We need a small four-axis SCARA robot arm to sell to people who assemble phones, connectors and small pumps, where operators now place parts by hand. It bolts to a bench beside the line. It has to reach 400 mm, work in as close as 160 mm from the shoulder axis, and cover about 240° round its front. Stroke is 150 mm. Most parts weigh under 1 kg, but it must carry 3 kg and press parts home with 100 N. I want at least 5 m/s at the tool with the arm stretched out, 900 mm/s up and down, 2,000°/s of tool turn, and parts put back within 0.05 mm. If the power goes, the load mustn't drop.

The bench has four M8 holes on a 120 mm square, and the foot should stay within 200 x 160 mm (plugs may stick out behind). There's a shelf 750 mm above the bench, so nothing may go higher. Keep it under 18 kg so two people can lift it in easily. The tool face is ISO 9409-1-25-4-M4. Grippers need two 6 mm air lines, one 4 mm line and 15 signal wires, brought as far as the outer arm. The drives sit in a separate cabinet on 220 V single phase, with 700 W of motors in total. The room is indoors, up to 40 °C, with dust settling from above.

We'll build 300 a year. We're a small robot builder with a machine shop and a fitting bench. We can look after one hard tool for this product, no more, and one fitter has to build and service each arm with ordinary hand tools.

---

**What the arm has to carry**

The worst case is the arm straight out with 3 kg on it. I estimate about 1.3 kg m² about the shoulder, most of it payload, lift unit and outer arm. Every gram past the elbow counts, so the first question is where the lift goes.

A lifting column behind the shoulder would raise the whole arm, several kilograms, for each 3 kg part. A carriage at the nose, with the roll motor riding on it, adds a motor and moving cables to the stroke. I choose a hollow 16 mm ball screw spline. One nut screws it up and down, the other turns it, and both motors stay still in the outer arm. Only about 0.6 kg moves with the payload.

The links are 225 and 175 mm. With the elbow at ±141° the quill comes in to 142 mm from the shoulder. The shoulder turns ±132°.

**Shoulder and elbow**

At 400 mm, three arc minutes of backlash in a planetary gearbox is 0.35 mm, seven times what the brief allows. So both joints get strain wave reducers with built-in crossed roller bearings, size 20 and size 17. Each is a 50:1 set that works at 51:1, because the flexspline is held. At 590°/s the motors run at 590 / 6 x 51 = 5,015 rpm, inside their 6,000.

The shoulder has a 400 W motor of 1.27 N m, or 65 N m at the joint before losses. The reducer sets the limit there, so the drive is held to 25 N m rated and 55 peak. 55 / 1.3 gives 42 rad/s², so full speed takes about a quarter of a second. The elbow has a 100 W motor: 0.32 x 51 = 16 N m before losses, used at 12 rated and 34 peak.

I could keep the elbow motor in the base and run a belt through the inner arm. Its 0.49 kg at 225 mm adds only 0.025 kg m², 2% of the total, and the belt would want its own pulleys, tensioner and cover in the inner arm. The motor stands on the elbow.

The wave generators are rigid on their shafts, so they must centre the motors. The fitter leaves the motor screws just nipped, fits the generator, and tightens while the motor turns slowly.

**Lift and roll from two nuts**

The lead is 16 mm and the belt runs 20 to 30 teeth: 6,000 x 20/30 x 16 / 60 = 1,067 mm/s. Thrust is 0.32 x 1.5 x 2π / 0.016 = 188 N before losses, taken as 150 N rated, which covers the 100 N press.

Roll needs more reduction than one belt fits into the nose, so there are two: 18 to 68 teeth, then 16 to 42, 9.92:1 in all. At the 6 N m peak the second belt's strands differ by 180 N. Set to 95 N each, the slack one keeps 5 N, too little for setting errors and wear, so more tension or a lower peak must be worked out. I use round-toothed positioning belts, which fill their grooves and leave little play.

The screw nut must turn along with the spline nut, or the quill climbs 16 mm a turn. Full lift and full roll in the same sense would therefore ask the lift motor for 6,650 rpm. The brief's two speeds together need about 5,560, so only the extremes have to be trimmed.

The lift motor has a spring brake of 0.32 N m, good for 188 N at the quill against about 36 N of weight. But a locked screw nut alone doesn't hold the load: the quill can still wind itself down if the roll axis turns. That takes 36 x 16 / 2π = 92 N mm at the quill, or 9 N mm at the roll motor, which has no brake. Only seal and belt drag hold it now, which is unproved and lessens with wear and warmth. So the roll motor must get a spring brake too, which adds about 0.2 kg. The motor then stands 32 mm taller, right before the lift motor's sockets, so that motor's leads must run in along its case and the air lines move aside; whether all this fits must still be tried.

Both ends of the stroke land on urethane. Going down, a collar backed by a circlip lands on a cap that stands still on the nut's housing. Going up, the tool flange meets a ring under the nose. The flange is drawn against the quill's end by a hollow M12 x 1 screw, so the blow doesn't rest on a clamp.

Some tools centre in the 16 mm recess of the tool face. In a flange 12 mm high the screw's head would fill it, so the flange is 18 mm high and the head lies 6 mm deep. The head is 15.6 mm wide, to pass the recess. At 20 N m it presses with about 8 kN on 68 mm² of the flange, or 120 MPa, under the 305 MPa or so at which its C45 steel yields.

**Castings, plate and one mould**

The bench bolts sit 60 mm off the middle and their 16 mm washers reach in to 52, so the base's box is 102 mm wide on a foot of 180 x 142 mm. It is a box with a room in it, which at 300 a year suits a sand casting with one core. It holds roughly 0.75 litre of metal: 2 kg in aluminium A356, 5.4 kg in iron. Iron would put the arm near 19 kg. The outer arm's frame is cast in the same alloy.

The inner arm is flat with bored seats at both ends, so it is milled from 6061 plate, 31 mm thick, with pockets below that leave an 8 mm skin and 6 mm ribs. Brackets and panels are laser-cut; the nuts' pulleys, flanges and collars are turned.

The one hard tool goes to the outer arm's cover, in 3 mm ABS. It is over 200 mm deep, and thermoforming would thin its corners and couldn't give the ribs at its screws. It has no vents, because of the dust, and a bellows closes the quill above it. So the heat of the lift and roll motors must leave through metal. They sit on aluminium plates screwed to a 10 mm nut plate, carried by four aluminium posts with 403 mm² of section between them: 0.053 / (167 x 0.000403) = 0.8 K/W. Steel posts would resist the heat more than three times as much. The posts also hold the screw nut square to the quill, so the four of one arm are sorted to one length within 0.01 mm.

**Getting the lines past two joints**

Hollow joints would need larger reducers and motors set to one side. Instead one conduit rises from the base behind the shoulder and arches over to the elbow. Its crown is at 639 mm with the arm ahead. With the shoulder turned to its end, the conduit's ends stand only 175 mm apart and the crown rises to about 680 mm, above the raised quill at 664 but still under the shelf. The bundle is about 0.87 m long and the joints turn its ends by at most 225° against each other, or 260° a metre. That calls for torsion cables rated for 360.

The loom is made and tested on the bench between its two end plates. In the base it ends in eight keyed plugs, an earth terminal and three push-in tubes, so the fitter can change it as a unit.

**Building it**

The shoulder drive is assembled on the bench and lowered into the base. The inner arm follows, then the outer frame with its elbow drive already in. Next come the spline nut and idler, posts and nut plate, and the quill with its screw nut. The quill is run through its stroke to line that nut up before its screws are tightened. Loom, cover and bellows follow, and the base is closed last, once the loom is plugged in. The encoders' back-up cell is changed from outside.

**Check against the brief**

- Reach and sweep: met, 142 to 400 mm. At ±120° the shoulder needs 120° of its 132 at full reach, and the elbow 135° of its 141 at 160 mm. The folded arm can hit the base, conduit and plugs, so behind the shoulder the controller keeps the quill 100 mm off the middle plane; at 120° and 160 mm it stands 160 x sin 120° = 139 mm off.
- Stroke: met, 152 mm between buffers. At the bottom the tool face is 5 mm below the bench plane, so the work must lie lower than the bench or the stroke ends sooner, the more so with a tool on. We must ask how high the line lies; if it is level with the bench, the base must be raised, for which the shelf leaves about 70 mm.
- Speeds: met by calculation. Tool (400 + 175) mm x 10.3 rad/s = 5.9 m/s, lift 1,067 mm/s, roll 2,600°/s.
- 3 kg and 100 N: drive force met at 150 N rated; the arm's flex under the press is to be tested.
- 0.05 mm: to be tested.
- Load held without power: not met for the roll axis while drag alone holds it; to be tested with both brakes.
- Height: met, about 680 mm at the conduit with the shoulder at its end; its 833 mm between ends at 158 and 440 mm can't rise above (833 + 158 + 440) / 2 + 16 = 732, even folded flat. Foot: met, 180 x 142 mm.
- Mass: 15.5 kg by estimate, 15.7 with the second brake, to be weighed.
- 220 V, 700 W: met, 400 + 3 x 100 W, all 220 V motors; the cabinet isn't in the model. Bench holes: met, four of 9 mm on a 120 mm square. Lines: met, two of 6 mm, one of 4 mm and 15 cores, up to the outer arm's roof.
- Tool face: met for the holes, the pin, the 31.5 mm outer pilot and the 16 mm recess, which takes a boss up to 6 mm long.
- 40 °C in a closed cover: not shown. The 0.8 K/W is for the posts alone; the motors' losses and the way from frame to air must be worked out, then tested. Dust from above: to be tested.
- One hard tool: met, the cover's mould; the castings need only sand patterns and a core box. One fitter with hand tools: not fully met. Setting the belts also takes a tension meter, and centring the motors a servo drive, so the fitter must be given both; the rest is to be tried on the first build.

The stops of the shoulder and elbow are for jogging and moves by hand. A runaway shoulder carries ½ x 1.3 x 10.3² = 69 J, more than they absorb, so after one the sleeves and stop screws are renewed and the reducer is checked. If the elbow runs away too and both motors reach 6,000 rpm, the blow can be 69 x (575/400 x 6,000/5,015)² = 204 J. To keep people out of its way, the arm may run only inside a guard that withstands this, with a door switch that stops the drives. It takes room on the bench; whoever sets up the line builds it, and our manual, which goes with every arm, demands it and gives the 204 J.

The model below still shows the arm without roll brake. We won't release it until that brake is designed and tested.

design.py (build123d, millimetres) builds the pieces and their assembly, and ends with product, the parts list, where each made piece names the folder of its shop programs. Its other words: bodies: what moves as one, the first standing still; joins: how the copies of a body hold; joints: a tree, each at 0 in the pose drawn; flexible: thin and springy; stops: copies that meet at the end of a range; couples: gears, screws, belts and cables; cables: drawn only; order: each copy with the way it comes from, and how far; show: about six seconds of the product at work; stands: false if it is held, hung or bolted down; mounted: what a wall, door or bench holds; hosted: borne by the machine named in part_of; slings: cloth or cord fast to two bodies; yearly: how many are made in a year; spec: the ratings, loads, sizes and flows of such a product; drives: what moves each axis; tools: tool points with their payload; unit: two parts of one bought reducer or screw; tolerances: datums, sizes and fits that matter, by piece. Part 1 of 4:

FILE: design.py
"""Four-axis SCARA robot: 400 mm reach, 150 mm stroke, 3 kg payload."""

import functools
import math
from collections import namedtuple

from build123d import *


# ---------------------------------------------------------------- axes
INNER_LINK, OUTER_LINK = 225, 175
ARM_LEVEL = 200  # top of the inner arm over the bench; heights on both arms count from here
J1_POSE, J2_POSE, J4_POSE = 9, -60, -39
J1_RANGE, J2_RANGE, J4_RANGE = 132, 141, 360
QUILL_UP, QUILL_DOWN = 59, 93
QUILL = (-OUTER_LINK, 0)
CENTRE = [(0, 0)]

# ---------------------------------------------------------------- threads and fits
PITCH = {3: 0.5, 4: 0.7, 5: 0.8, 6: 1, 8: 1.25}
CLEAR = {3: 3.4, 4: 4.5, 5: 5.5, 6: 6.6, 8: 9}
HEAD = {3: 5.5, 4: 7, 5: 8.5, 6: 10, 8: 13}
LEAD_IN = 0.5
SLIP = 0.03  # taken off the shaft
PANEL, PLATE, MOTOR_PLATE = 2, 4, 5  # sheet thicknesses
WASHER, TENSIONING_SCREW, IDLER_SCREW = (9, 0.8), 16, 12  # M4 with a captive washer, and their lengths
DOWEL, DOWEL_HOLE, DOWEL_DEPTH = 3, 3.1, 4  # the pins that clock the reducers: pressed into one piece, free in the next
ZERO_PIN, ZERO_NOTCH_H = 3, 8  # zero marks of J1 and J2, cut as notches: a pin laid in both of a pair masters the axis
TERMINAL_H, TERMINAL_END, EARTH_THREAD = 0.8, (16, 0, 2), 8.3  # ring terminals M4 of the earth leads


def polar(radius, angle):
    return radius * math.cos(math.radians(angle)), radius * math.sin(math.radians(angle))


def circle_of(count, diameter, start=0):
    """Points spaced evenly on a pitch circle."""
    return [polar(diameter / 2, start + 360 * k / count) for k in range(count)]


def both_sides(*points):
    return [(x, side * y) for x, y in points for side in (-1, 1)]


def shifted(points, dx):
    return [(x + dx, y) for x, y in points]


# ---------------------------------------------------------------- bought drives
Key = namedtuple("Key", "width length z depth hub_depth")  # DIN 6885 A; z is its middle
Motor = namedtuple("Motor", "frame corner length brake encoder ear pilot pilot_h circle screw screws shaft shaft_h key end_screw rotor")
MOTOR_400 = Motor(60, 6, 86, 0, 24, 7, 50, 3, 70, 5, 4, 14, 30, Key(5, 12, 22.5, 3, 2.3), (5, 16), 34)  # 60 mm servo flange
MOTOR_100 = Motor(40, 4, 52, 0, 20, 5, 30, 2.5, 46, 4, 2, 8, 25, Key(3, 10, 19.5, 1.8, 1.4), (3, 12), 22)  # 40 mm servo flange; these motors come with a 3 mm key
BRAKE_MOTOR = MOTOR_100._replace(brake=32, key=None)
SHAFT_FLAT, FLAT_H, FLATS = 0.5, 20, (0, 90)
SOCKET_H, SOCKET_Y = 7, 6

Reducer = namedtuple("Reducer", "outer outer_h ring height outer_circle ring_circle pilot cup hub outer_seal ring_seal")
SIZE_20 = Reducer(90, 18, 70, 27, 84, 62, 60, 49, 26, 72, 53)
SIZE_17 = Reducer(80, 17, 60, 25, 74, 54, 50, 41.5, 20, 62, 45)
OUTER_SCREWS, RING_SCREWS = 12, 16
REDUCER_RATIO = 51  # a 50:1 set with the flexspline held
SEAL_CORD, SEAL_GROOVE, SEAL_WIDTH, SEAL_STRETCH = 1.5, 1.15, 2.1, 0.4  # stretched and greased, a ring stays in its groove either way up
GENERATOR_WEB = 6  # the web of the wave generator is screwed down on the shaft's end

Flange = namedtuple("Flange", "motor reducer rim spigot spigot_h thread")
J1_FLANGE = Flange(MOTOR_400, SIZE_20, 5, 78, 10, 10.5)
J2_FLANGE = Flange(MOTOR_100, SIZE_17, 4, 54, 9, 8.2)
FLANGE_PILOT_H, MOTOR_RECESS, OUTER_DOWEL_ANGLE = 2, 3.5, 15
SHAFT_SEAL, SEAL_LIP_BORE, GREASE_ROOM = (14, 24, 7), 18, (44, 4)  # seat to DIN 3760
J2_RIM, J2_RIM_FLAT, J2_RIM_CORNER, J2_RIM_PLAY = 68, 28, 8, 0.5
J2_FLANGE_HOLES, J2_FLANGE_THREAD = [polar(30.5, angle) for angle in (90, 180, 270)], 6.8
J2_SPIGOT_PLAY, J2_SPIGOT_END, J2_SPIGOT_SEAL, J2_SPIGOT_SEAL_Z = 0.1, 0.3, 51, -2.6


def motor_holes(motor):
    return circle_of(motor.screws, motor.circle, 45)


def outer_holes(reducer):
    return circle_of(OUTER_SCREWS, reducer.outer_circle)


def ring_holes(reducer):
    return circle_of(RING_SCREWS, reducer.ring_circle, 180 / RING_SCREWS)


def outer_dowel(reducer, side=1):
    return circle_of(1, reducer.outer_circle, side * OUTER_DOWEL_ANGLE)


def ring_dowel(reducer):
    return circle_of(1, reducer.ring_circle)


# Ball screw spline 1616 with two rotary nuts
QUILL_D, QUILL_BORE, QUILL_LENGTH, QUILL_LEAD, QUILL_END = 16, 11, 506, 16, 15
BALL_GROOVE, SPLINE_ROWS, QUILL_PLAIN = 2.6, circle_of(4, QUILL_D + 1, 45), 41
QUILL_FLAT_H, QUILL_FLAT_ANGLE = 5, 270  # between two grooves, for the tool flange's set screw
QUILL_THREAD, QUILL_PITCH, QUILL_THREAD_H = 12, 1, 14  # in the lower end of its bore
NUT_SEAT, NUT_SEAT_H, NUT_FLANGE, NUT_FLANGE_H = 52, 21, 68, 7
NUT_END, NUT_END_H, NUT_TAIL = 40, 16, 32
SPLINE_NUT_LENGTH, SCREW_NUT_LENGTH = 50, 43.5
NUT_HOLES, NUT_PULLEY_HOLES = circle_of(6, 60, 30), circle_of(6, 32)

# ---------------------------------------------------------------- base
FOOT_FRONT, BASE_BACK, FOOT_HALF, FOOT_H, FOOT_CORNER = -54, 125, 71, 11.5, (20, 12)
CAST_DRAFT = 1.2  # the base parts on its middle plane, the outer arm's frame on its top
BASE_HALF, BASE_H, BASE_BLEND, FOOT_FILLET = 51, 152, 25, 5
BODY_FRONT, BODY_R, HEAD_R = -48, 62, 55
HEAD_FROM, HEAD_AT = 120, 134
BASE_WALL, BASE_FLOOR, BASE_CEILING, ROOM_CORNER, ROOM_FILLET = 7, 12, 140, 14, 3
FOOT_HOLES = both_sides((-35, 60), (85, 60))
FOOT_DOWELS, FOOT_DOWEL_D = both_sides((-20, 60)), 6
EARTH_HOLE = [(104, -60)]
FOOT_BOLT, FOOT_WASHER, BOLT_STUB = 8, (16, 1.6), 3  # the bolts' threads in the bench are drawn as stubs
PAD_Z, PAD_H, PAD_R = 10, 8, 31.5
PAD_PATHS = [((85, 83), (104, 83)), ((-50, 81), (-42, 81))]
MOTOR_NOTCHES, MOTOR_NOTCH_D = circle_of(4, 68, 45), 14  # the motor's corners pass here
J1_THREAD, REAR_THREAD = 8, 7.2  # depths
J1_ZERO = (0, -BASE_HALF)
STOP_RADIUS, STOP_ANGLE = 57, 24
BASE_STOPS = both_sides(polar(STOP_RADIUS, STOP_ANGLE))
STOP_SCREW, STOP_SPACER, STOP_FOOT = (8, 25), (13, 7), (20, 2)  # diameter, height
STOP_SEAT_H, STOP_PLAY, STOP_BORE = 2, 0.1, 8.4  # the foot stands in a seat, and the spacer close round its screw
STOP_RIB = (28, 6)  # under the base's ceiling, round the stop screws' threads
J1_BUFFER, J2_BUFFER, BUFFER_H = 22, 17, 13
STOP_RING, BUFFER_SQUEEZE = (13.8, 1.5), 0.6  # the ring keeps the buffer on
EARTH_BOSS, EARTH_BOSS_X, EARTH_BOSS_TIP = 14, 93.5, 20  # inside, on the far wall
EARTH_AT, EARTH_SPOT, EARTH_DEPTH = (116, -27), 16, 27  # its seat, seen from the back
CONDUIT_X = 100
Window = namedtuple("Window", "u0 u1 half corner")
TOP_PLATE, TOP_WINDOW = Window(70, 122, 46, 5), Window(78, 121, 29, 9)
TOP_PLATE_HOLES = both_sides((100, 38), (112, 38))
FLOOR_PLATE, FLOOR_WINDOW, FLOOR_RECESS = Window(-33, 116, 47, 9), Window(-24, 107, 34, 12), 4.5
FLOOR_HOLES = both_sides((0, 39.5), (96, 39.5))
REAR_PLATE, REAR_WINDOW = Window(19, 140, 50, 4), Window(24, 131, 38, 9)  # heights
REAR_HOLES = both_sides((32, 44.5), (127, 44.5))
PLATE_PLAY = 0.3

# Connector plate, as (height, across)
POWER_AT, ENCODER_AT, REAR_DSUB_AT = (50, 16), (88, -21), (118, 12)
REAR_UNIONS, REAR_STUD = [(86, 28), (86, 11), (101, 21)], (118, -24)
Union = namedtuple("Union", "tube thread flats")
UNION_6, UNION_4 = Union(6, 11, 14), Union(4, 9, 12)
UNIONS = [UNION_6, UNION_6, UNION_4]
BATTERY_AT, CELL = (40, -23), (14.5, 50.5)  # size AA, changed from outside
CELL_THREAD, CELL_TUBE, CELL_RIM, CELL_CAP, CELL_PLUG = 20, (18, 54), (24, 6), (22, 6), (17, 5)
GLAND_THREAD, ENCODER_THREAD, PANEL_THREAD, PANEL_PLAY, PANEL_FLAT = 32, 20, 10, 0.4, 1
DSUB_CUTOUT, DSUB_PITCH, DSUB_HOLE = (28.8, 11.4), 33.3, 3.2  # D-sub DA-15
STUD = (4, 8)  # clinch studs of the earth leads
REAR_DSUB_HOLES = [(REAR_DSUB_AT[0], REAR_DSUB_AT[1] + side * DSUB_PITCH / 2) for side in (-1, 1)]
BOND_STUD = (63, -14)  # the plate's own earth lead; that of the loom goes on REAR_STUD
# The bracket inside the connector plate, where the loom of the conduit plugs in
BRACKET_OUTLINE, BRACKET_CORNER = [(27, -10), (60, -10), (60, -36), (93, -36), (93, 5), (77, 5), (77, 36), (27, 36)], 4
BRACKET_STUDS, BRACKET_SPACER, SPACER_THREAD = [(32, -4), (70, 31), (70, -31)], (7, 45), 10
Plug = namedtuple("Plug", "ways width")  # latching housings with two rows of contacts at 3 mm pitch
MOTOR_PLUG, BRAKE_PLUG, ENCODER_PLUG, USER_PLUG = Plug(6, 11), Plug(4, 8), Plug(8, 14), Plug(16, 26)
LOOM_PLUGS = {"J2 power": (MOTOR_PLUG, (52, 10)), "J3 power": (MOTOR_PLUG, (36, 27)), "J4 power": (MOTOR_PLUG, (36, 10)), "brake": (BRAKE_PLUG, (52, 27)),
              "J2 encoder": (ENCODER_PLUG, (84, -25)), "J3 encoder": (ENCODER_PLUG, (84, -6)), "J4 encoder": (ENCODER_PLUG, (68, -16)), "user": (USER_PLUG, (68, 10))}
PLUG_H, PLUG_WALL, PLUG_PLAY, PLUG_CATCH = 8.4, 0.8, 0.15, (3, 0.7)
SOCKET_BACK, SOCKET_MOUTH, PLUG_TAIL = 8, -9, -16  # from the bracket's rear face
BATTERY_PINS = 4.5  # from the middle of an encoder's socket
BOARD_SIZE, BOARD_X, BOARD_STANDOFF, STANDOFF_D = (40, 56, 1.6), 62, 10, 4.2
BOARD_HOLES = both_sides((-15, 23), (15, 23))
BOARD_PLUGS, BOARD_PLUG_H = {"cell": (12, 0), "shoulder": (-12, -9), "arm": (-12, 9)}, 6

# ---------------------------------------------------------------- inner arm
INNER_H, INNER_HALF, SHOULDER_R, SHOULDER_BLEND, INNER_EDGE = 31, 44, 53, 300, 1.5
ELBOW = (-INNER_LINK, 0)
J2_ZERO = (0, -INNER_HALF)
CAP_D, CAP_H, CAP_HOLES, CAP_SINK = 80, 3, circle_of(4, 70), 6.8
J1_REDUCER_Z = BASE_H + J1_FLANGE.rim
J1_SEAT_Z = J1_REDUCER_Z + SIZE_20.height - ARM_LEVEL
J1_ROOM, J1_SCREW_Z, COUNTERBORE_M3 = (92, -20.5), -6.5, 6
J2_SEAT_Z, J2_ROOM = -4, (62, -14)
GREASE_PLUG = (8, J2_SEAT_Z - J2_ROOM[1])  # the J2 end screw is reached through its hole
ARM_STOP, ARM_STOP_THREAD, CAP_THREAD = [(-STOP_RADIUS, 0)], 20, 6
RIB_FIELD, RIB, RIB_CORNER, ARM_SKIN = Window(-179, -72, 37, 0), 6, 6.5, 8

# ---------------------------------------------------------------- outer arm frame
ELBOW_R, ELBOW_Z = 45, 1
DECK_R, DECK_NOSE_R, DECK_Z, FRAME_TOP = 45.5, 40.5, 28, 45
BEAM_HALF, BEAM_Z, BEAM_EDGE, BEAM_COVE, BEAM_BLEND = 32, 3, 2, 4, 5
NOSE_R, NOSE_TIP_R, NOSE_Z, NOSE_EDGE = 40, 36, -21, 5
J2_REDUCER_Z = J2_SEAT_Z + SIZE_17.height
J2_FLANGE_Z = J2_REDUCER_Z + J2_FLANGE.spigot_h
TUB, TUB_Z = Window(-134, -52, 24, 10), 12
SPLINE_Z, SPLINE_ROOM, NOSE_FLOOR_Z, NOSE_ROOM = 38, 69, -13, 46
SPLINE_SEAT_Z = SPLINE_Z - NUT_SEAT_H - 2
J2_THREAD, NUT_THREAD, POST_THREAD, IDLER_THREAD, FLANK_THREAD = 8.9, 10.2, 13.3, 8, 7.8  # depths
LUG, LUG_TOP = Window(29, 36, 18, 0), 66
SUPPORT_LOW_HOLES = both_sides((51, 6), (60, 12))  # height, across
ELBOW_STOP, STOP_SPOT, STOP_SPOT_Z = [(-103, 0)], 22, 4.5
STOP_BOSS = (24, 10)  # in the tub, round the stop screw's thread
SHROUD_D, SHROUD_H, NOSE_BUFFER = 39, 5, (35, 9)  # the shroud tapers from the nose down to its buffer
SHROUD_SEAT, SHROUD_BORE, SHROUD_FLOOR, SHROUD_SPIGOT, SHROUD_HOLE = 34, 28, 3, (24, 4), 17
SHROUD_PRESS = 0.07  # added to its plug
FRAME_EARTHS = both_sides(polar(39.5, 105))

# ---------------------------------------------------------------- belt drives
Profile = namedtuple("Profile", "pitch line depth groove tip back")  # line: from the pulley's tips to the cords
GT5, GT3 = Profile(5, 0.57, 1.97, 1.53, 0.5, 1.9), Profile(3, 0.38, 1.14, 0.87, 0.25, 1.25)  # round teeth for positioning, 5GT and 3GT
Stage = namedtuple("Stage", "profile small large length width z")
J4_SECOND, J4_FIRST, J3_STAGE = Stage(GT5, 16, 42, 275, 15, 53), Stage(GT3, 18, 68, 246, 9, 71.5), Stage(GT5, 20, 30, 255, 9, 87.5)
BELT_PLAY, TOOTH_PLAY = 0.5, 0.03


def tip_radius(profile, teeth):
    return teeth * profile.pitch / math.tau - profile.line


def centres(stage):
    """Distance of the two shafts at which the belt is taut."""
    free, step = stage.length - stage.profile.pitch * (stage.small + stage.large) / 2, stage.profile.pitch * (stage.large - stage.small) / math.pi
    return (free + math.sqrt(free**2 - 2 * step**2)) / 4


IDLER_X = QUILL[0] + centres(J4_SECOND)
J4_MOTOR_X = IDLER_X + centres(J4_FIRST)
J3_MOTOR_X = QUILL[0] + centres(J3_STAGE)
Pinion = namedtuple("Pinion", "stage flange flange_h hub hub_h screw")  # small pulleys from the catalogue
J3_PINION, J4_PINION, IDLER_PINION = Pinion(J3_STAGE, 35, 1.5, 20, 9.5, 4), Pinion(J4_FIRST, 22, 1, 14, 9, 3), Pinion(J4_SECOND, 29, 2, 0, 0, 0)
PULLEY_RECESS, PULLEY_BORE = 2, 18
SPLINE_PULLEY_H, SPLINE_PULLEY_WEB, SPLINE_PULLEY_ROOM = 17, 7, 46
SCREW_PULLEY_H, SCREW_PULLEY_WEB, SCREW_PULLEY_HUB, SCREW_PULLEY_LEAD_IN, COUNTERBORE_M4 = 14.5, 10, (42.4, 3.5), 1, 7.5
IDLER_PULLEY_H, IDLER_RECESS, END_WASHER = 11, (18, 2.5), (14, 1.5)
IDLER_BEARING, BELLOWS_BEARING = (10, 26, 8, 15.1), (15, 24, 5, 17.9)  # 6000 and 6802: bore, outside, width, inner ring
HOUSING_FLANGE, HOUSING_FLANGE_H, HOUSING_D, HOUSING_DROP, HOUSING_LIP = Window(-18, 18, 37, 5), 4.5, 34, 17, (22, 2)
IDLER_HOLES, SLOT_TRAVEL = [(-8, 30.5), (8, 30.5), (0, -30.5)], 4
BORE_CLIP, SHAFT_CLIP, HOLDER_CLIP, COLLAR_CLIP = (27.2, 1.3), (9.6, 1.1), (25.2, 1.3), (15.2, 1.1)  # grooves to DIN 472 and DIN 471
IDLER_SHAFT_Z = FRAME_TOP + HOUSING_FLANGE_H - HOUSING_LIP[1]  # its shoulder on the upper bearing
IDLER_COLLAR = (14, J4_SECOND.z - BELT_PLAY - IDLER_PINION.flange_h - IDLER_SHAFT_Z)
IDLER_PULLEY_Z = J4_SECOND.z + J4_SECOND.width + BELT_PLAY + IDLER_PINION.flange_h
IDLER_TAIL, IDLER_TOP, IDLER_END_THREAD = 19, 31, 11.2
IDLER_KEY = Key(3, 22, 17.5, 1.8, 1.4)

# The plates and posts are of aluminium: they lead the heat of the J3 and J4 motors into the frame
FRONT_POSTS, POST_D, REAR_POSTS, REAR_POST_D = both_sides((-141, 31.5)), 11, both_sides((-75, 31)), 14
POSTS, POST_H, POST_SPIGOT = FRONT_POSTS + REAR_POSTS, 53, (8, 2)
POST_SEAT_H, POST_FREE_D = 2.5, 8.5
POST_H_TOLERANCE, NUT_PLATE_H_TOLERANCE = 0.02, 0.02  # plus or minus
NUT_PLATE_Z, NUT_PLATE_H, NUT_PLATE_HALF, NUT_PLATE_NOSE, NUT_PLATE_BACK = FRAME_TOP + POST_H, 10, (37, 39), 34.5, -37
NUT_PLATE_TOP = NUT_PLATE_Z + NUT_PLATE_H
SCREW_NUT_Z = NUT_PLATE_TOP + NUT_FLANGE_H
NUT_OPENING, J3_OPENING, J4_WINDOW = 50, 40, Window(-85, -20, 22, 8.5)
J4_PLATE, J4_PLATE_EARS, J4_PLATE_HOLES = Window(-22, 22, 22, 4), Window(-3, 22, 35, 4), both_sides((3, 29), (16, 29))
J3_SLIDE = 7  # so much nearer the quill, the flange of the J3 motor's pulley passes through the slack belt
J3_PLATE, J3_PLATE_EARS, J3_PLATE_HOLES = Window(-22, 29, 26.5, 3), Window(-18.5, 29, 33, 3), both_sides((-10.5, 26.5), (22, 26.5))
J3_PLATE_NOTCH, PILLAR_NOTCH = Window(22, 34, 21.5, 3), Window(-2, 16, 6.5, 4.5)  # they clear the J4 motor and the pillars
J3_FACE, J4_FACE = NUT_PLATE_TOP + MOTOR_PLATE, NUT_PLATE_Z
NUT_PLATE_THREADS = shifted(NUT_HOLES, QUILL[0]) + shifted(J3_PLATE_HOLES, J3_MOTOR_X)
PLATE_MOTOR_HOLES = [(x, -y) for x, y in motor_holes(MOTOR_100)]
PLATE_PILOT = MOTOR_100.pilot + 0.2
TIP_ROOMS, TIP_ROOM_D = shifted(PLATE_MOTOR_HOLES, J3_MOTOR_X), 9  # under the J3 motor's screws, over the slots' whole travel

# ---------------------------------------------------------------- cover and user plate
COVER_Z, ROOF_Z, COVER_WALL, COVER_EDGE, COVER_CORNER = 35, 237, 3, 3.5, 1
COVER_LOW, COVER_HIGH = (45.7, 41.3), (43.8, 37.8)  # radii round the elbow and round the nose
SKIRT_LOW, SKIRT_HIGH, SKIRT_H = (49, 45), (48.5, 44.5), 45
LEDGE_Z, LEDGE_FALL, LEDGE_EDGE = 74, 0.075, 2
BROW_X, BROW_ANGLE = -124, 34
TURRET_R, TURRET_FOOT_R, TURRET_Z, TURRET_FOOT_Z = 31, 39.2, 199, 100
NECK_D, NECK_BORE, NECK_H = 42, 36, 7
BACK_LOW, BACK_HIGH, SHELF_Z = 41.3, 39.4, 48.5
BACK_WINDOW = (19.8, 18.3, 218, 43)  # half widths below and above, its top, its reach into the shelf
ROOF_WINDOW = Window(-99, 25.5, 25.5, 8)
COVER_SCREW_X, COVER_SCREW_Z = (-60, -171), 40.5
COVER_RIB, RIB_DRAFT = (6.8, 1.3), 0.6  # spread and width
USER_Z = ROOF_Z - COVER_WALL - PANEL
USER_FRONT, USER_HALF, USER_R, TAB_HALF, TAB_DROP, TAB_BEND = -113, 36, 39.5, 17, 30, 2
TAB_X = LUG.u1 - PANEL - TAB_BEND
PILLARS, PILLAR_D, PILLAR_THREAD = both_sides((-106, 31)), 8, 12
PILLAR_H, PILLAR_SCREW_SEAT = USER_Z - NUT_PLATE_TOP, 4.5
ROOF_HOLES, CLINCH_HOLE = both_sides((20, 26)), 5.4
ROOF_STUD = (-15, 30)
SUPPORT_TOP_HOLES = both_sides((211, 11))
SUPPORT_FROM, SUPPORT_TO, SUPPORT_HALF = 46, 217.5, (19.5, 18)
ROOF_UNIONS, LAMP_AT, BUTTON_AT, ROOF_DSUB_AT = [(-88, -15), (-88, 15), (-61, 0)], (-50, 15), (-32, 0), (-45, -17)
ROOF_DSUB_HOLES = [(ROOF_DSUB_AT[0] + side * DSUB_PITCH / 2, ROOF_DSUB_AT[1]) for side in (-1, 1)]

# ---------------------------------------------------------------- quill fittings
Collar = namedtuple("Collar", "outer bore height screw offset level seat thread")
TOOL_FLANGE = Collar(33, QUILL_D, 18, 3, 13.4, 15.3, 3.5, 11.6)
STOP_COLLAR = Collar(30, QUILL_D, 10, 3, 11.2, 5, 3.5, 13)
BELLOWS_CAP = Collar(50, QUILL_END, 11, 4, 20, 5.5, 5, 17.4)
SLIT, COUNTERBORE = 1.2, {3: COUNTERBORE_M3, 4: COUNTERBORE_M4}
TOOL_CIRCLE, TOOL_PIN_D, TOOL_PILOT, TOOL_PILOT_H = 25, 4, 31.5, 4  # ISO 9409-1-25-4-M4: pilot h8, recess and pin hole H7
TOOL_RECESS, TOOL_WEB = (16, 9), (12.5, 1.5)  # 6 deep for the tool's boss and 3 for the head of the quill's end screw, and the web that it draws against the quill
END_SCREW_HEAD, END_SCREW_RELIEF, END_SCREW_LENGTH, END_SCREW_SOCKET = (15.6, 2.7), (10.5, 2), 12, 6
TOOL_HOLES, TOOL_PIN = circle_of(4, TOOL_CIRCLE, 45), circle_of(1, TOOL_CIRCLE, 180)
TOOL_THREAD, TOOL_PIN_H = 6, 5  # depths
TOOL_SEAT_Z = TOOL_RECESS[1] + TOOL_WEB[1]
TOOL_SET_SCREW_Z = (TOOL_SEAT_Z + TOOL_FLANGE.height) / 2
COLLAR_BUFFER = (30, 20)  # long enough to stop the quill and its turning drive from full speed
STOP_CAP_SKIRT, STOP_CAP_TOP, STOP_CAP_HOLE, STOP_CAP_WALL, STOP_CAP_GAP = (56, 6), (38, 11), 18, 3, 1
STOP_CAP_PRESS = 0.08  # taken off its bore
CAP_BOSS, HOLDER_H, HOLDER_LIP = (17.5, 2.5), 9.5, (22.4, 1.5)
TOOL_Z = NOSE_Z - SHROUD_H - NOSE_BUFFER[1] - QUILL_UP - TOOL_FLANGE.height
QUILL_Z = TOOL_Z + TOOL_SEAT_Z
STOP_CAP_Z = SCREW_NUT_Z + NUT_SEAT_H
STOP_COLLAR_Z = STOP_CAP_Z + STOP_CAP_TOP[1] + QUILL_DOWN + COLLAR_BUFFER[1]
BELLOWS_CAP_Z = QUILL_Z + QUILL_LENGTH - BELLOWS_CAP.height
JOURNAL_Z = BELLOWS_CAP_Z - CAP_BOSS[1] - BELLOWS_BEARING[2]
HOLDER_TOP = JOURNAL_Z + BELLOWS_BEARING[2] + HOLDER_LIP[1]
BELLOWS_D, BELLOWS_ROOT, BELLOWS_FOLDS, CUFF, BAND_D = 51, 36.5, 18, 1.2, 49
BELLOWS_H = HOLDER_TOP - TURRET_Z
CONDUIT_D, CONDUIT_BORE, CONDUIT_RIB, CONDUIT_PITCH, ARCH_Z = 32, 26, 4.4, 6.5, 461
# The lines in the conduit, as diameter and place (radius, angle) in the bundle
Lane = namedtuple("Lane", "d radius angle")
LANES = {"J2 power": Lane(5, 9.3, 20), "J4 power": Lane(5, 9.3, 60), "user": Lane(6, 9.3, 100), "air 2": Lane(6, 9.3, 140), "air 3": Lane(4, 9.3, 180),
         "air 1": Lane(6, 9.3, 220), "J3 power": Lane(5, 9.3, 260), "J4 encoder": Lane(4.5, 9.3, 300), "J2 encoder": Lane(4.5, 9.3, 340),
         "brake": Lane(4, 3.2, 80), "J3 encoder": Lane(4.5, 3.2, 200), "earth": Lane(3, 3.2, 320)}
BUNDLE_TURN = 180  # clocks the base's insert, so that the bundle lies untwisted with the arm straight
# The points that each lead passes in the base
WAYS = {
    "J2 power": [(38, -15, 75), (41, -12, 87), (87, 2, 114)], "J3 power": [(41, -28, 50), (45, -27, 76), (53, -25, 86)],
    "J4 power": [(41, -21, 63), (61, -15, 101), (80, 6, 115)], "brake": [(46, -24, 65), (50, -19, 78), (69, -14, 86), (80, -9, 88)],
    "J2 encoder": [(42, 19, 94), (44, 5, 106), (57, -7, 113), (69, -9, 116)], "J3 encoder": [(38, 7, 99), (61, 0, 121), (74, -2, 120), (87, -3, 121)],
    "J4 encoder": [(38, 2, 87), (64, -12, 110), (81, -12, 118)], "user": [(44, 2, 92), (62, 14, 108), (73, 16, 111)],
    "air 2": [(75, -24, 89), (65, -2, 95), (81, 15, 105), (95, 16, 112)], "air 1": [(47, -16, 91), (43, -24, 103), (71, -40, 120), (86, -36, 117), (95, -28, 116)],
    "air 3": [(84, -19, 98), (73, -1, 96), (91, 15, 103), (101, 12, 111)],
    "earth": [(108, -10, 96), (90, 2, 92), (82, 16, 95), (69, 23, 107), (74, 9, 122), (84, 1, 124)],
    "J1 power": [(75, 18, 53), (40, 36, 49), (4, 28, 15), (14, -3, 12), (24, -10, 21)], "J1 encoder": [(48, 32, 118), (13, 36, 108), (2, 40, 83), (8, 40, 65)],
    "base earth": [(82, 14, 59), (88, 37, 49), (103, 41, 55), (110, 39, 66)], "plate earth": [(99, -19, 75), (100, -15, 88), (110, -6, 91)],
    "cell": [(49, 16, 51), (50, 4, 59), (71, -2, 48)], "J1 battery": [(47, -3, 32)],
    "arm battery": [(66, 30, 39), (84, 40, 35), (96, 40, 32), (115, 36, 41), (112, 23, 68)], "link 1": [(96, 6, 76)], "link 2": [(96, 20, 80)],
    "user tail": [(104, -5, 97), (104, -5, 89)],
}
FITTING_D, BASE_FITTING_H, ROOF_FITTING_H, FITTING_SEAT, FITTING_THREAD_H = 49, 16, 26, 6, 12

# Planes whose first axis is the height: on the base's back, and on the outer arm's back
BASE_REAR = Plane((BASE_BACK, 0, 0), x_dir=(0, 0, 1), z_dir=(1, 0, 0))
ARM_REAR = Plane((LUG.u1, 0, 0), x_dir=(0, 0, 1), z_dir=(1, 0, 0))


# ================================================================ sketches and holes
def outline(*points, plane=Plane.XY):
    with BuildSketch(plane) as sketch:
        with BuildLine():
            Polyline(*points, close=True)
        make_face()
    return sketch.sketch


def section(*points):
    """Half section of a round piece, as (radius, height)."""
    return outline(*points, plane=Plane.XZ)


def discs(points, diameter, z=0, plane=Plane.XY):
    with BuildSketch(plane.offset(z)) as sketch:
        with Locations(*points):
            Circle(diameter / 2)
    return sketch.sketch


def slots(points, z=0):
    """Slots for M4 screws, in which a belt is tensioned."""
    with BuildSketch(Plane.XY.offset(z)) as sketch:
        with Locations(*points):
            SlotCenterToCenter(SLOT_TRAVEL, CLEAR[4])
    return sketch.sketch


def window(size, z=0, plane=Plane.XY, grow=0):
    with BuildSketch(plane.offset(z)) as sketch:
        with Locations(((size.u0 + size.u1) / 2, 0)):
            Rectangle(size.u1 - size.u0 + 2 * grow, 2 * (size.half + grow))
        if size.corner:
            fillet(sketch.vertices(), size.corner + grow)
    return sketch.sketch


def flatted(centre, diameter, z=0):
    """A round with one flat, which keeps a socket from turning in its panel."""
    with BuildSketch(Plane.XY.offset(z)) as sketch:
        with Locations(centre):
            Circle(diameter / 2)
        with Locations((centre[0] - PANEL_FLAT, centre[1])):
            Rectangle(diameter, 2 * diameter, mode=Mode.INTERSECT)
    return sketch.sketch


def zero_notch(at, z):
    """Open toward -y."""
    with BuildSketch(Plane.XY.offset(z)) as sketch:
        with Locations((at[0], at[1] - ZERO_PIN)):
            SlotCenterToCenter(2 * ZERO_PIN, ZERO_PIN, rotation=90)
    return sketch.sketch


def hexagon(across_flats, z=0):
    with BuildSketch(Plane.XY.offset(z)) as sketch:
        RegularPolygon(across_flats / 2, 6, major_radius=False)
    return sketch.sketch


def two_circles(first, second, distance, z=0):
    """The outline round a circle on the origin and a smaller one toward -x."""
    lean = math.asin((first - second) / distance)
    a = (-first * math.sin(lean), first * math.cos(lean))
    b = (-distance - second * math.sin(lean), second * math.cos(lean))
    with BuildSketch(Plane.XY.offset(z)) as sketch:
        with BuildLine():
            ThreePointArc((a[0], -a[1]), (first, 0), a)
            Line(a, b)
            ThreePointArc(b, (-distance - second, 0), (b[0], -b[1]))
            Line((b[0], -b[1]), (a[0], -a[1]))
        make_face()
    return sketch.sketch


def rod(diameter, z0, z1, points=CENTRE):
    extrude(discs(points, diameter, z0), z1 - z0)


def holes(points, diameter, z0, z1, plane=Plane.XY):
    extrude(discs(points, diameter, z0, plane), z1 - z0, mode=Mode.SUBTRACT)


def tapped(points, size, z, depth, plane=Plane.XY):
    """Blind threads from the face z; the core hole runs 1.6 pitches further."""
    holes(points, size, z, z + depth, plane)
    holes(points, size - PITCH[size], z, z + depth + math.copysign(1.6 * PITCH[size], depth), plane)


def seat(centre, diameter, mouth, floor):
    """A bore with a lead-in at its mouth."""
    r, lead = diameter / 2, math.copysign(LEAD_IN, floor - mouth)
    half = section((0, mouth), (r + LEAD_IN, mouth), (r, mouth + lead), (r, floor), (0, floor))
    revolve(half.moved(Location(centre)), Axis((*centre, 0), (0, 0, 1)), mode=Mode.SUBTRACT)


def set_screw_holes(size, z, reach, angles=FLATS):
    """Radial threads over the shaft's flats."""
    for angle in angles:
        holes(CENTRE, size, 0, reach, Plane((0, 0, z), z_dir=(*polar(1, angle), 0)))


def seal_groove(bore, z, way):
    ring_groove(bore + SEAL_STRETCH, bore + SEAL_STRETCH + 2 * SEAL_WIDTH, z, z + way * SEAL_GROOVE)


def ring_groove(inner, outer, z0, z1):
    revolve(section((inner / 2, z0), (outer / 2, z0), (outer / 2, z1), (inner / 2, z1)), Axis.Z, mode=Mode.SUBTRACT)


def shaft_flats(diameter, z0, z1):
    flat = diameter / 2 - SHAFT_FLAT
    corner = outline((flat, -diameter), (diameter, -diameter), (diameter, diameter), (-diameter, diameter), (-diameter, flat), (flat, flat), plane=Plane.XY.offset(z0))
    extrude(corner, z1 - z0, mode=Mode.SUBTRACT)


def key_outline(key, radius):
    """A key, seen from +x."""
    with BuildSketch(Plane.YZ.offset(radius)) as sketch:
        with Locations((0, key.z)):
            SlotOverall(key.length, key.width, rotation=90)
    return sketch.sketch


def keyway(key, shaft):
    extrude(key_outline(key, shaft / 2), -key.depth, mode=Mode.SUBTRACT)


def keyed_bore(key, shaft, mouth, end):
    seat(CENTRE[0], shaft, mouth, end)
    extrude(window(Window(0, shaft / 2 + key.hub_depth, key.width / 2, 0), mouth), end - mouth, mode=Mode.SUBTRACT)


def groove_centre(profile, teeth):
    return tip_radius(profile, teeth) - profile.depth + profile.groove


def toothed(profile, teeth, z=0):
    """The outline of a pulley: round grooves with rounded tips."""
    with BuildSketch(Plane.XY.offset(z)) as sketch:
        Circle(tip_radius(profile, teeth))
        with PolarLocations(groove_centre(profile, teeth), teeth):
            Circle(profile.groove, mode=Mode.SUBTRACT)
        fillet(sketch.vertices(), profile.tip)
    return sketch.sketch


def bush(outer, bore, height):
    with BuildPart() as part:
        rod(outer, 0, height)
        holes(CENTRE, bore, 0, height)
    return part.part


# ================================================================ base
def base_plan(front, radius, z, inset=0, back=BASE_BACK):
    """Section of the base: a box with a bowed front."""
    centre, r, half = front + radius, radius - inset, BASE_HALF - inset
    corner = centre - math.sqrt(r**2 - half**2)
    with BuildSketch(Plane.XY.offset(z)) as plan:
        with BuildLine():
            ThreePointArc((corner, half), (centre - r, 0), (corner, -half))
            Polyline((corner, -half), (back - inset, -half), (back - inset, half), (corner, half))
        make_face()
        fillet(plan.vertices().group_by(Axis.X)[0], BASE_BLEND - inset)
        if inset:
            fillet(plan.vertices().group_by(Axis.X)[-1], ROOM_CORNER)
    return plan.sketch


def base_shape(stock=0):
    """The outside of the base, with stock on its underside, top and back."""
    back, slope, front_half = BASE_BACK + stock, math.tan(math.radians(CAST_DRAFT)), FOOT_HALF - FOOT_CORNER[1]
    side = [(back, FOOT_HALF), (FOOT_FRONT + FOOT_CORNER[0], FOOT_HALF), (FOOT_FRONT, front_half)]
    ridge = FOOT_H + slope * FOOT_HALF
    with BuildPart() as shape:
        extrude(outline(*side, (FOOT_FRONT - slope * front_half, 0), *[(x, -y) for x, y in side[::-1]], plane=Plane.XY.offset(-stock)), 2 * ridge)
        wide, eave = 2 * FOOT_HALF, 2 * FOOT_H - ridge
        above = outline((-wide, eave), (0, ridge), (wide, eave), (wide, 3 * ridge), (-wide, 3 * ridge), plane=Plane.YZ)
        extrude(above, 2 * back, both=True, mode=Mode.SUBTRACT)
        extrude(base_plan(BODY_FRONT, BODY_R, 0, back=back), HEAD_FROM)
        root = [e for e in shape.edges() if FOOT_H < e.bounding_box().min.Z and e.bounding_box().max.Z < ridge + 0.1]
        fillet([e for e in root if 1 < abs(e.center().Y) < BASE_HALF + 0.1 and FOOT_FRONT < e.center().X < back - 1], FOOT_FILLET)
        loft([base_plan(BODY_FRONT, BODY_R, HEAD_FROM, back=back), base_plan(-HEAD_R, HEAD_R, HEAD_AT, back=back)], ruled=True)
        extrude(base_plan(-HEAD_R, HEAD_R, HEAD_AT, back=back), BASE_H + stock - HEAD_AT)
    return shape.part


def base_room():
    with BuildPart() as room:
        extrude(base_plan(BODY_FRONT, BODY_R, BASE_FLOOR, BASE_WALL), BASE_CEILING - BASE_FLOOR)
        with BuildSketch(Plane.XZ) as rib:
            with Locations((BASE_STOPS[0][0], BASE_CEILING)):
                Trapezoid(STOP_RIB[0], STOP_RIB[1], 50, rotation=180, align=(Align.CENTER, Align.MIN))
            fillet(rib.vertices().group_by(Axis.Y)[0], 2 * ROOM_FILLET)
        extrude(amount=BASE_HALF, both=True, mode=Mode.SUBTRACT)
        fillet(room.edges(Select.LAST).filter_by(Axis.Y).group_by(Axis.Z)[-1], 2 * ROOM_FILLET)
        walls = room.faces().filter_by(lambda face: face.bounding_box().size.Z > STOP_RIB[1])
        fillet(walls.edges().filter_by(lambda edge: edge.bounding_box().size.Z < STOP_RIB[1]), ROOM_FILLET)
        wall = BASE_HALF - BASE_WALL
        with BuildSketch(Plane.XZ.offset(-wall)):
            with Locations((EARTH_BOSS_X, EARTH_AT[0])):
                RectangleRounded(EARTH_BOSS, EARTH_BOSS, ROOM_FILLET)
        extrude(amount=wall - EARTH_BOSS_TIP, taper=CAST_DRAFT, mode=Mode.SUBTRACT)
        fillet(room.edges(Select.LAST).group_by(Axis.Y)[-1], ROOM_FILLET)
    return room.part


def bolt_pads():
    with BuildSketch(Plane.XY.offset(PAD_Z)) as pads:
        for start, end in PAD_PATHS:
            with Locations(*both_sides(((start[0] + end[0]) / 2, start[1]))):
                SlotCenterToCenter(end[0] - start[0], 2 * PAD_R)
    return pads.sketch


def make_base():
    shape, room = base_shape(), base_room()
    with BuildPart() as base:
        add(shape)
        add(room, mode=Mode.SUBTRACT)
        # Foot
        extrude(bolt_pads(), PAD_H, mode=Mode.SUBTRACT)
        holes(FOOT_HOLES, CLEAR[FOOT_BOLT], 0, PAD_Z)
        holes(FOOT_DOWELS, FOOT_DOWEL_D, 0, FOOT_H + FOOT_FILLET)
        holes(EARTH_HOLE, 5, 0, PAD_Z)
        extrude(window(FLOOR_WINDOW), BASE_FLOOR + ROOM_FILLET, mode=Mode.SUBTRACT)
        extrude(window(FLOOR_PLATE, grow=PLATE_PLAY), FLOOR_RECESS, mode=Mode.SUBTRACT)
        holes(FLOOR_HOLES, 3, 0, BASE_FLOOR + ROOM_FILLET)
        # Seat of the shoulder drive
        seat(CENTRE[0], J1_FLANGE.spigot, BASE_H, BASE_CEILING - ROOM_FILLET)
        holes(MOTOR_NOTCHES, MOTOR_NOTCH_D, BASE_CEILING - ROOM_FILLET, BASE_H)
        tapped(outer_holes(SIZE_20), 3, BASE_H, -J1_THREAD)
        holes(outer_dowel(SIZE_20), DOWEL_HOLE, BASE_H - DOWEL_DEPTH, BASE_H)
        holes(BASE_STOPS, STOP_FOOT[0], BASE_H - STOP_SEAT_H, BASE_H)
        holes(BASE_STOPS, STOP_SCREW[0], BASE_CEILING - STOP_RIB[1], BASE_H)
        extrude(zero_notch(J1_ZERO, BASE_H), -ZERO_NOTCH_H, mode=Mode.SUBTRACT)
        # Openings of the top plate and the connector plate
        extrude(window(TOP_PLATE, BASE_H, grow=PLATE_PLAY), -PLATE, mode=Mode.SUBTRACT)
        extrude(window(TOP_WINDOW, BASE_H), BASE_CEILING - ROOM_FILLET - BASE_H, mode=Mode.SUBTRACT)
        holes(TOP_PLATE_HOLES, 4, BASE_CEILING - ROOM_FILLET, BASE_H)
        extrude(window(REAR_WINDOW, plane=BASE_REAR), -BASE_WALL - ROOM_FILLET, mode=Mode.SUBTRACT)
        tapped(REAR_HOLES, 4, 0, -REAR_THREAD, BASE_REAR)
        # Seat of the earth lead
        holes([EARTH_AT], EARTH_SPOT, 0, -EARTH_DEPTH, BASE_REAR)
        tapped([EARTH_AT], 4, -EARTH_DEPTH, -EARTH_THREAD, BASE_REAR)
    return base.part


def make_base_top_plate():
    with BuildPart() as plate:
        extrude(window(TOP_PLATE), PLATE)
        holes([(CONDUIT_X, 0)], GLAND_THREAD + PANEL_PLAY, 0, PLATE)
        holes(TOP_PLATE_HOLES, CLEAR[4], 0, PLATE)
    return plate.part


def dsub_cutout(centre, angle):
    with BuildSketch() as cutout:
        with Locations(centre):
            RectangleRounded(*DSUB_CUTOUT, 2, rotation=angle)
            SlotCenterToCenter(DSUB_PITCH, DSUB_HOLE, rotation=angle)
    return cutout.sketch


def union_holes(points):
    for at, size in zip(points, UNIONS):
        holes([at], size.thread + PANEL_PLAY, 0, PANEL)


def make_connector_plate():
    with BuildPart() as plate:
        extrude(window(REAR_PLATE), PANEL)
        holes(REAR_HOLES, CLEAR[4], 0, PANEL)
        for at, thread in ((POWER_AT, GLAND_THREAD), (ENCODER_AT, ENCODER_THREAD), (BATTERY_AT, CELL_THREAD)):
            extrude(flatted(at, thread + PANEL_PLAY), PANEL, mode=Mode.SUBTRACT)
        union_holes(REAR_UNIONS)
        extrude(dsub_cutout(REAR_DSUB_AT, 90), PANEL, mode=Mode.SUBTRACT)
        holes([REAR_STUD, BOND_STUD, *BRACKET_STUDS], STUD[0], 0, PANEL)
    return plate.part


def plug_section(size, z=0, grow=0, at=CENTRE[0]):
    with BuildSketch(Plane.XY.offset(z)) as sketch:
        with Locations(at):
            RectangleRounded(PLUG_H + 2 * grow, size.width + 2 * grow, 0.4)
    return sketch.sketch


def make_plug_bracket():
    """Its sockets snap in from behind; the notch over each passes the catch, and keeps the socket upright."""
    with BuildPart() as bracket:
        extrude(outline(*BRACKET_OUTLINE), PANEL)
        fillet(bracket.edges().filter_by(Axis.Z), BRACKET_CORNER)
        holes(BRACKET_STUDS, CLEAR[4], 0, PANEL)
        for size, (u, v) in LOOM_PLUGS.values():
            extrude(plug_section(size, 0, PLUG_PLAY, (u, v)), PANEL, mode=Mode.SUBTRACT)
            notch = Window(0, PLUG_H / 2 + PLUG_CATCH[1], PLUG_CATCH[0] / 2, 0)
            extrude(window(notch, plane=Plane((u, v, 0)), grow=2 * PLUG_PLAY), PANEL, mode=Mode.SUBTRACT)
    return bracket.part


def make_floor_plate():
    with BuildPart() as plate:
        extrude(window(FLOOR_PLATE), PANEL)
        holes(FLOOR_HOLES, CLEAR[3], 0, PANEL)
        holes(shifted(BOARD_HOLES, BOARD_X), STANDOFF_D, 0, PANEL)
    return plate.part


def make_battery_board():
    with BuildPart() as board:
        with BuildSketch():
            Rectangle(*BOARD_SIZE[:2])
        extrude(amount=BOARD_SIZE[2])
        holes(BOARD_HOLES, 3.2, 0, BOARD_SIZE[2])
    return board.part


def make_stop_spacer():
    """Its foot leads a knock into the wall and floor of its seat, so that it can't slip and bend the screw. z = 0 is the mouth of the seat."""
    with BuildPart() as spacer:
        rod(STOP_FOOT[0] - STOP_PLAY, -STOP_SEAT_H, STOP_FOOT[1])
        chamfer(spacer.edges().group_by(Axis.Z)[0], 0.3)
        rod(STOP_SPACER[0], 0, STOP_SPACER[1])
        rod(STOP_RING[0], STOP_SPACER[1] - STOP_RING[1], STOP_SPACER[1])
        holes(CENTRE, STOP_BORE, -STOP_SEAT_H, STOP_SPACER[1])
    return spacer.part


def stop_buffer(outer):
    """Urethane sleeve, stretched over the screw's head and the spacer's ring; drawn as a plain tube"""
    return bush(outer, STOP_SPACER[0] - BUFFER_SQUEEZE, BUFFER_H)


def make_j1_stop_buffer():
    return stop_buffer(J1_BUFFER)


def make_j2_stop_buffer():
    return stop_buffer(J2_BUFFER)


# ================================================================ shoulder and elbow
def make_j1_motor_flange():
    """Centres the motor on the reducer; its shaft seal is the floor of the grease room. z = 0 is the face toward the reducer."""
    motor, reducer, rim_h = J1_FLANGE.motor, J1_FLANGE.reducer, J1_FLANGE.rim
    pilot, rim, spigot = (reducer.pilot - SLIP) / 2, reducer.outer / 2, (J1_FLANGE.spigot - SLIP) / 2
    top, back, c = FLANGE_PILOT_H, -rim_h - J1_FLANGE.spigot_h, LEAD_IN
    with BuildPart() as flange:
        revolve(section((0, top), (pilot - c, top), (pilot, top - c), (pilot, 0), (rim, 0), (rim, -rim_h), (spigot, -rim_h),
                        (spigot, back + c), (spigot - c, back), (0, back)), Axis.Z)
        seat(CENTRE[0], motor.pilot, back, back + MOTOR_RECESS)
        seat(CENTRE[0], SHAFT_SEAL[1], back + MOTOR_RECESS, back + MOTOR_RECESS + SHAFT_SEAL[2])
        holes(CENTRE, SEAL_LIP_BORE, back, top)
        holes(CENTRE, GREASE_ROOM[0], top - GREASE_ROOM[1], top)
        holes(outer_holes(reducer), CLEAR[3], -rim_h, 0)
        holes(outer_dowel(reducer), DOWEL, -rim_h, 0)
        tapped(motor_holes(motor), motor.screw, back, J1_FLANGE.thread)
    return flange.part


def j2_rim(z=0, grow=0):
    """The rim of the J2 motor's flange; its flat passes the frame's lug."""
    with BuildSketch(Plane.XY.offset(z)) as rim:
        Circle(J2_RIM / 2 + grow)
        with Locations((J2_RIM_FLAT + grow - J2_RIM, 0)):
            Rectangle(2 * J2_RIM, 2 * J2_RIM, mode=Mode.INTERSECT)
        fillet(rim.vertices().group_by(Axis.X)[-1], J2_RIM_CORNER + grow)
    return rim.sketch

def make_j2_motor_flange():
    """With the end screw undone, motor and flange lift out and the wave generator stays; the pilot centres them on the reducer, whose face is z = 0."""
    motor, seat_z = J2_FLANGE.motor, -J2_FLANGE.spigot_h
    pilot, spigot = (J2_FLANGE.reducer.pilot - SLIP) / 2, (J2_FLANGE.spigot - J2_SPIGOT_PLAY) / 2
    top, end, back, c = FLANGE_PILOT_H, -J2_SPIGOT_END, seat_z - J2_FLANGE.rim, LEAD_IN
    with BuildPart() as flange:
        revolve(section((0, top), (pilot - c, top), (pilot, top - c), (pilot, end), (spigot - c, end), (spigot, end - c), (spigot, seat_z), (0, seat_z)), Axis.Z)
        extrude(j2_rim(back), J2_FLANGE.rim)
        ring_groove(J2_FLANGE.spigot - 2 * SEAL_GROOVE, J2_FLANGE.spigot, J2_SPIGOT_SEAL_Z - SEAL_WIDTH / 2, J2_SPIGOT_SEAL_Z + SEAL_WIDTH / 2)
        seat(CENTRE[0], motor.pilot, back, top)
        holes(J2_FLANGE_HOLES, CLEAR[3], back, seat_z)
        tapped(motor_holes(motor), motor.screw, back, J2_FLANGE.thread)
    return flange.part


def inner_arm_plan(z=0):
    with BuildSketch(Plane.XY.offset(z)) as plan:
        with Locations((-INNER_LINK / 2, 0)):
            SlotCenterToCenter(INNER_LINK, 2 * INNER_HALF)
        Circle(SHOULDER_R)
        fillet([v for v in plan.vertices() if -SHOULDER_R < v.X < 0], SHOULDER_BLEND)
    return plan.sketch


def rib_pockets(z=0):
    """Four pockets that leave a cross of ribs under the arm."""
    length, width = RIB_FIELD.u1 - RIB_FIELD.u0, 2 * RIB_FIELD.half
    with BuildSketch(Plane.XY.offset(z)) as pockets:
        with Locations(((RIB_FIELD.u0 + RIB_FIELD.u1) / 2, 0)):
            Rectangle(length, width)
            for side in (-1, 1):
                Rectangle(2 * length, RIB, rotation=side * math.degrees(math.atan2(width, length)), mode=Mode.SUBTRACT)
        fillet(pockets.vertices(), RIB_CORNER)
    return pockets.sketch


def make_inner_arm():
    under = -INNER_H
    with BuildPart() as arm:
        extrude(inner_arm_plan(), -INNER_H)
        fillet(arm.edges().group_by(Axis.Z)[0] + arm.edges().group_by(Axis.Z)[-1], INNER_EDGE)
        extrude(rib_pockets(under), INNER_H - ARM_SKIN, mode=Mode.SUBTRACT)
        holes(ARM_STOP, STOP_FOOT[0], under, under + STOP_SEAT_H)
        tapped(ARM_STOP, STOP_SCREW[0], under, ARM_STOP_THREAD)
        # Shoulder
        holes(CENTRE, J1_ROOM[0], under, J1_ROOM[1])
        seat(CENTRE[0], SIZE_20.ring, J1_ROOM[1], J1_SEAT_Z)
        holes(CENTRE, CAP_D + 2 * PLATE_PLAY, 0, -CAP_H)
        holes(ring_holes(SIZE_20), COUNTERBORE_M3, -CAP_H, J1_SCREW_Z)
        holes(ring_holes(SIZE_20), CLEAR[3], J1_SCREW_Z, J1_SEAT_Z)
        holes(ring_dowel(SIZE_20), DOWEL, J1_SEAT_Z, J1_SEAT_Z + DOWEL_DEPTH)
        tapped(CAP_HOLES, 3, -CAP_H, -CAP_THREAD)
        extrude(zero_notch(J1_ZERO, under), ZERO_NOTCH_H, mode=Mode.SUBTRACT)
        # Elbow
        seat(ELBOW, SIZE_17.ring, 0, J2_SEAT_Z)
        holes([ELBOW], CAP_D + 2 * PLATE_PLAY, under, under + CAP_H)
        holes([ELBOW], J2_ROOM[0], under, J2_ROOM[1])
        holes(shifted(ring_holes(SIZE_17), ELBOW[0]), CLEAR[3], J2_ROOM[1], J2_SEAT_Z)
        holes(shifted(ring_dowel(SIZE_17), ELBOW[0]), DOWEL, J2_SEAT_Z - DOWEL_DEPTH, J2_SEAT_Z)
        holes([ELBOW], GREASE_PLUG[0], J2_ROOM[1], J2_SEAT_Z)
        tapped(shifted(CAP_HOLES, ELBOW[0]), 3, under + CAP_H, CAP_THREAD)
        extrude(zero_notch((ELBOW[0], J2_ZERO[1]), 0), -ZERO_NOTCH_H, mode=Mode.SUBTRACT)
    return arm.part


def make_joint_cap():
    with BuildPart() as cap:
        rod(CAP_D, 0, CAP_H)
        with Locations(*[(x, y, CAP_H) for x, y in CAP_HOLES]):
            CounterSinkHole(CLEAR[3] / 2, CAP_SINK / 2, counter_sink_angle=90)
    return cap.part


# ================================================================ outer arm
def flank_planes():
    """The places of the four cover screws on the flanks of the frame, looking outward."""
    lean = math.asin((DECK_R - DECK_NOSE_R) / OUTER_LINK)
    return [Plane((x, side * (DECK_R + x * math.sin(lean)) / math.cos(lean), COVER_SCREW_Z), x_dir=(0, 0, 1), z_dir=(-math.sin(lean), side * math.cos(lean), 0))
            for x in COVER_SCREW_X for side in (-1, 1)]


def frame_belly(stock=0):
    """What the frame shows under the cover: elbow boss, beam and nose, with stock under the elbow boss."""
    slope, nose_slope = math.tan(math.radians(CAST_DRAFT)), (NOSE_R - NOSE_TIP_R) / (DECK_Z - NOSE_Z)
    top_half, top = BEAM_HALF + slope * (DECK_Z - BEAM_Z), DECK_Z + 1
    beam_side = [(BEAM_HALF, BEAM_Z), (top_half + slope, top)]
    cove_side = [(top_half - 2, DECK_Z - 2 * BEAM_COVE), (top_half - 2 * slope * BEAM_COVE - 0.02, DECK_Z - 2 * BEAM_COVE), (top_half, DECK_Z),
                 (top_half + BEAM_COVE + 0.5, DECK_Z), (top_half + BEAM_COVE + 0.5, top)]
    with BuildPart() as belly:
        with BuildSketch(Plane.YZ) as beam:
            Polygon(*beam_side, *[(-y, z) for y, z in beam_side[::-1]], align=None)
            fillet(beam.vertices().group_by(Axis.Y)[0], BEAM_EDGE)
        extrude(amount=-OUTER_LINK)
        revolve(section((0, NOSE_Z), (ELBOW_R - slope * (DECK_Z - NOSE_Z), NOSE_Z), (ELBOW_R + slope, top), (0, top)), Axis.Z)
        with BuildSketch(Plane.XZ) as nose:
            with Locations(QUILL):
                Polygon((0, NOSE_Z), (-NOSE_TIP_R, NOSE_Z), (-NOSE_R - nose_slope, top), (0, top), align=None)
            fillet(nose.vertices().group_by(Axis.Y)[0].sort_by(Axis.X)[0], NOSE_EDGE)
        revolve(axis=Axis((*QUILL, 0), (0, 0, 1)))
        roots = [e for e in belly.edges() if BEAM_Z - 0.1 < e.center().Z < DECK_Z and abs(e.center().Y) < top_half + 0.1]
        fillet([e for e in roots if e.geom_type != GeomType.LINE], BEAM_BLEND)
        holes(CENTRE, 2 * (ELBOW_R + 2 * BEAM_BLEND), NOSE_Z, ELBOW_Z - stock)
        with BuildSketch(Plane.YZ) as cove:
            Polygon(*cove_side, *[(-y, z) for y, z in cove_side[::-1]], align=None)
            fillet([v for v in cove.vertices() if abs(abs(v.X) - top_half) < 0.01], BEAM_COVE)
        extrude(amount=-OUTER_LINK)
    return belly.part


def frame_tub(top=FRAME_TOP):
    slope = math.tan(math.radians(2))
    with BuildPart() as tub:
        loft([window(TUB, TUB_Z, grow=slope * (TUB_Z - FRAME_TOP)), window(TUB, top, grow=slope * (top - FRAME_TOP))], ruled=True)
        extrude(discs(ELBOW_STOP, STOP_BOSS[0], TUB_Z), STOP_BOSS[1], taper=3, mode=Mode.SUBTRACT)
        fillet(tub.edges().group_by(Axis.Z)[0], ROOM_FILLET)
    return tub.part


def make_outer_arm_frame():
    belly, tub = frame_belly(), frame_tub()
    with BuildPart() as frame:
        add(belly)
        extrude(two_circles(DECK_R, DECK_NOSE_R, OUTER_LINK, DECK_Z), FRAME_TOP - DECK_Z)
        extrude(window(LUG, FRAME_TOP), LUG_TOP - FRAME_TOP)
        add(tub, mode=Mode.SUBTRACT)
        # Elbow drive
        seat(CENTRE[0], SIZE_17.outer, ELBOW_Z, J2_REDUCER_Z)
        extrude(j2_rim(J2_FLANGE_Z, J2_RIM_PLAY), FRAME_TOP - J2_FLANGE_Z, mode=Mode.SUBTRACT)
        seat(CENTRE[0], J2_FLANGE.spigot, J2_FLANGE_Z, J2_REDUCER_Z)
        tapped(outer_holes(SIZE_17), 3, J2_REDUCER_Z, J2_THREAD)
        holes(outer_dowel(SIZE_17, -1), DOWEL, J2_REDUCER_Z, J2_REDUCER_Z + DOWEL_DEPTH)
        tapped(J2_FLANGE_HOLES, 3, J2_FLANGE_Z, -J2_FLANGE_THREAD)
        extrude(zero_notch(J2_ZERO, ELBOW_Z), ZERO_NOTCH_H, mode=Mode.SUBTRACT)
        holes(ELBOW_STOP, STOP_SPOT, BEAM_Z, STOP_SPOT_Z)
        holes(ELBOW_STOP, STOP_FOOT[0], STOP_SPOT_Z, STOP_SPOT_Z + STOP_SEAT_H)
        holes(ELBOW_STOP, STOP_SCREW[0], BEAM_Z, TUB_Z + STOP_BOSS[1])
        # Spline nut and shroud
        holes([QUILL], SPLINE_ROOM, SPLINE_Z, FRAME_TOP)
        seat(QUILL, NUT_SEAT, SPLINE_Z, SPLINE_SEAT_Z)
        holes([QUILL], NOSE_ROOM, NOSE_FLOOR_Z, SPLINE_Z)
        seat(QUILL, SHROUD_SEAT, NOSE_Z, NOSE_FLOOR_Z)
        tapped(shifted(NUT_HOLES, QUILL[0]), 4, SPLINE_Z, -NUT_THREAD)
        # Posts, idler, earth leads, support and cover
        holes(POSTS, POST_SPIGOT[0], FRAME_TOP - POST_SEAT_H, FRAME_TOP)
        tapped(POSTS, 5, FRAME_TOP, -POST_THREAD)
        tapped(shifted(IDLER_HOLES, IDLER_X), 4, FRAME_TOP, -IDLER_THREAD)
        tapped(FRAME_EARTHS, 4, FRAME_TOP, -EARTH_THREAD)
        holes(SUPPORT_LOW_HOLES, 4, 0, LUG.u0 - LUG.u1 - 1, ARM_REAR)
        for plane in flank_planes():
            tapped(CENTRE, 4, 0, -FLANK_THREAD, plane)
    return frame.part


def make_nut_shroud():
    """Closes the nose and carries the buffer of the quill's upper stop."""
    plug, c, top = (SHROUD_SEAT + SHROUD_PRESS) / 2, LEAD_IN, NOSE_FLOOR_Z - NOSE_Z - 1
    rim, spigot, end, floor = SHROUD_D / 2, SHROUD_SPIGOT[0] / 2, -SHROUD_H - SHROUD_SPIGOT[1], SHROUD_FLOOR - SHROUD_H
    with BuildPart() as shroud:
        revolve(section((SHROUD_BORE / 2, top), (plug - c, top), (plug, top - c), (plug, 0), (rim, 0), (rim, -1), (NOSE_BUFFER[0] / 2, -SHROUD_H), (spigot, -SHROUD_H),
                        (spigot, end + c), (spigot - c, end), (SHROUD_HOLE / 2, end), (SHROUD_HOLE / 2, floor), (SHROUD_BORE / 2, floor)), Axis.Z)
    return shroud.part
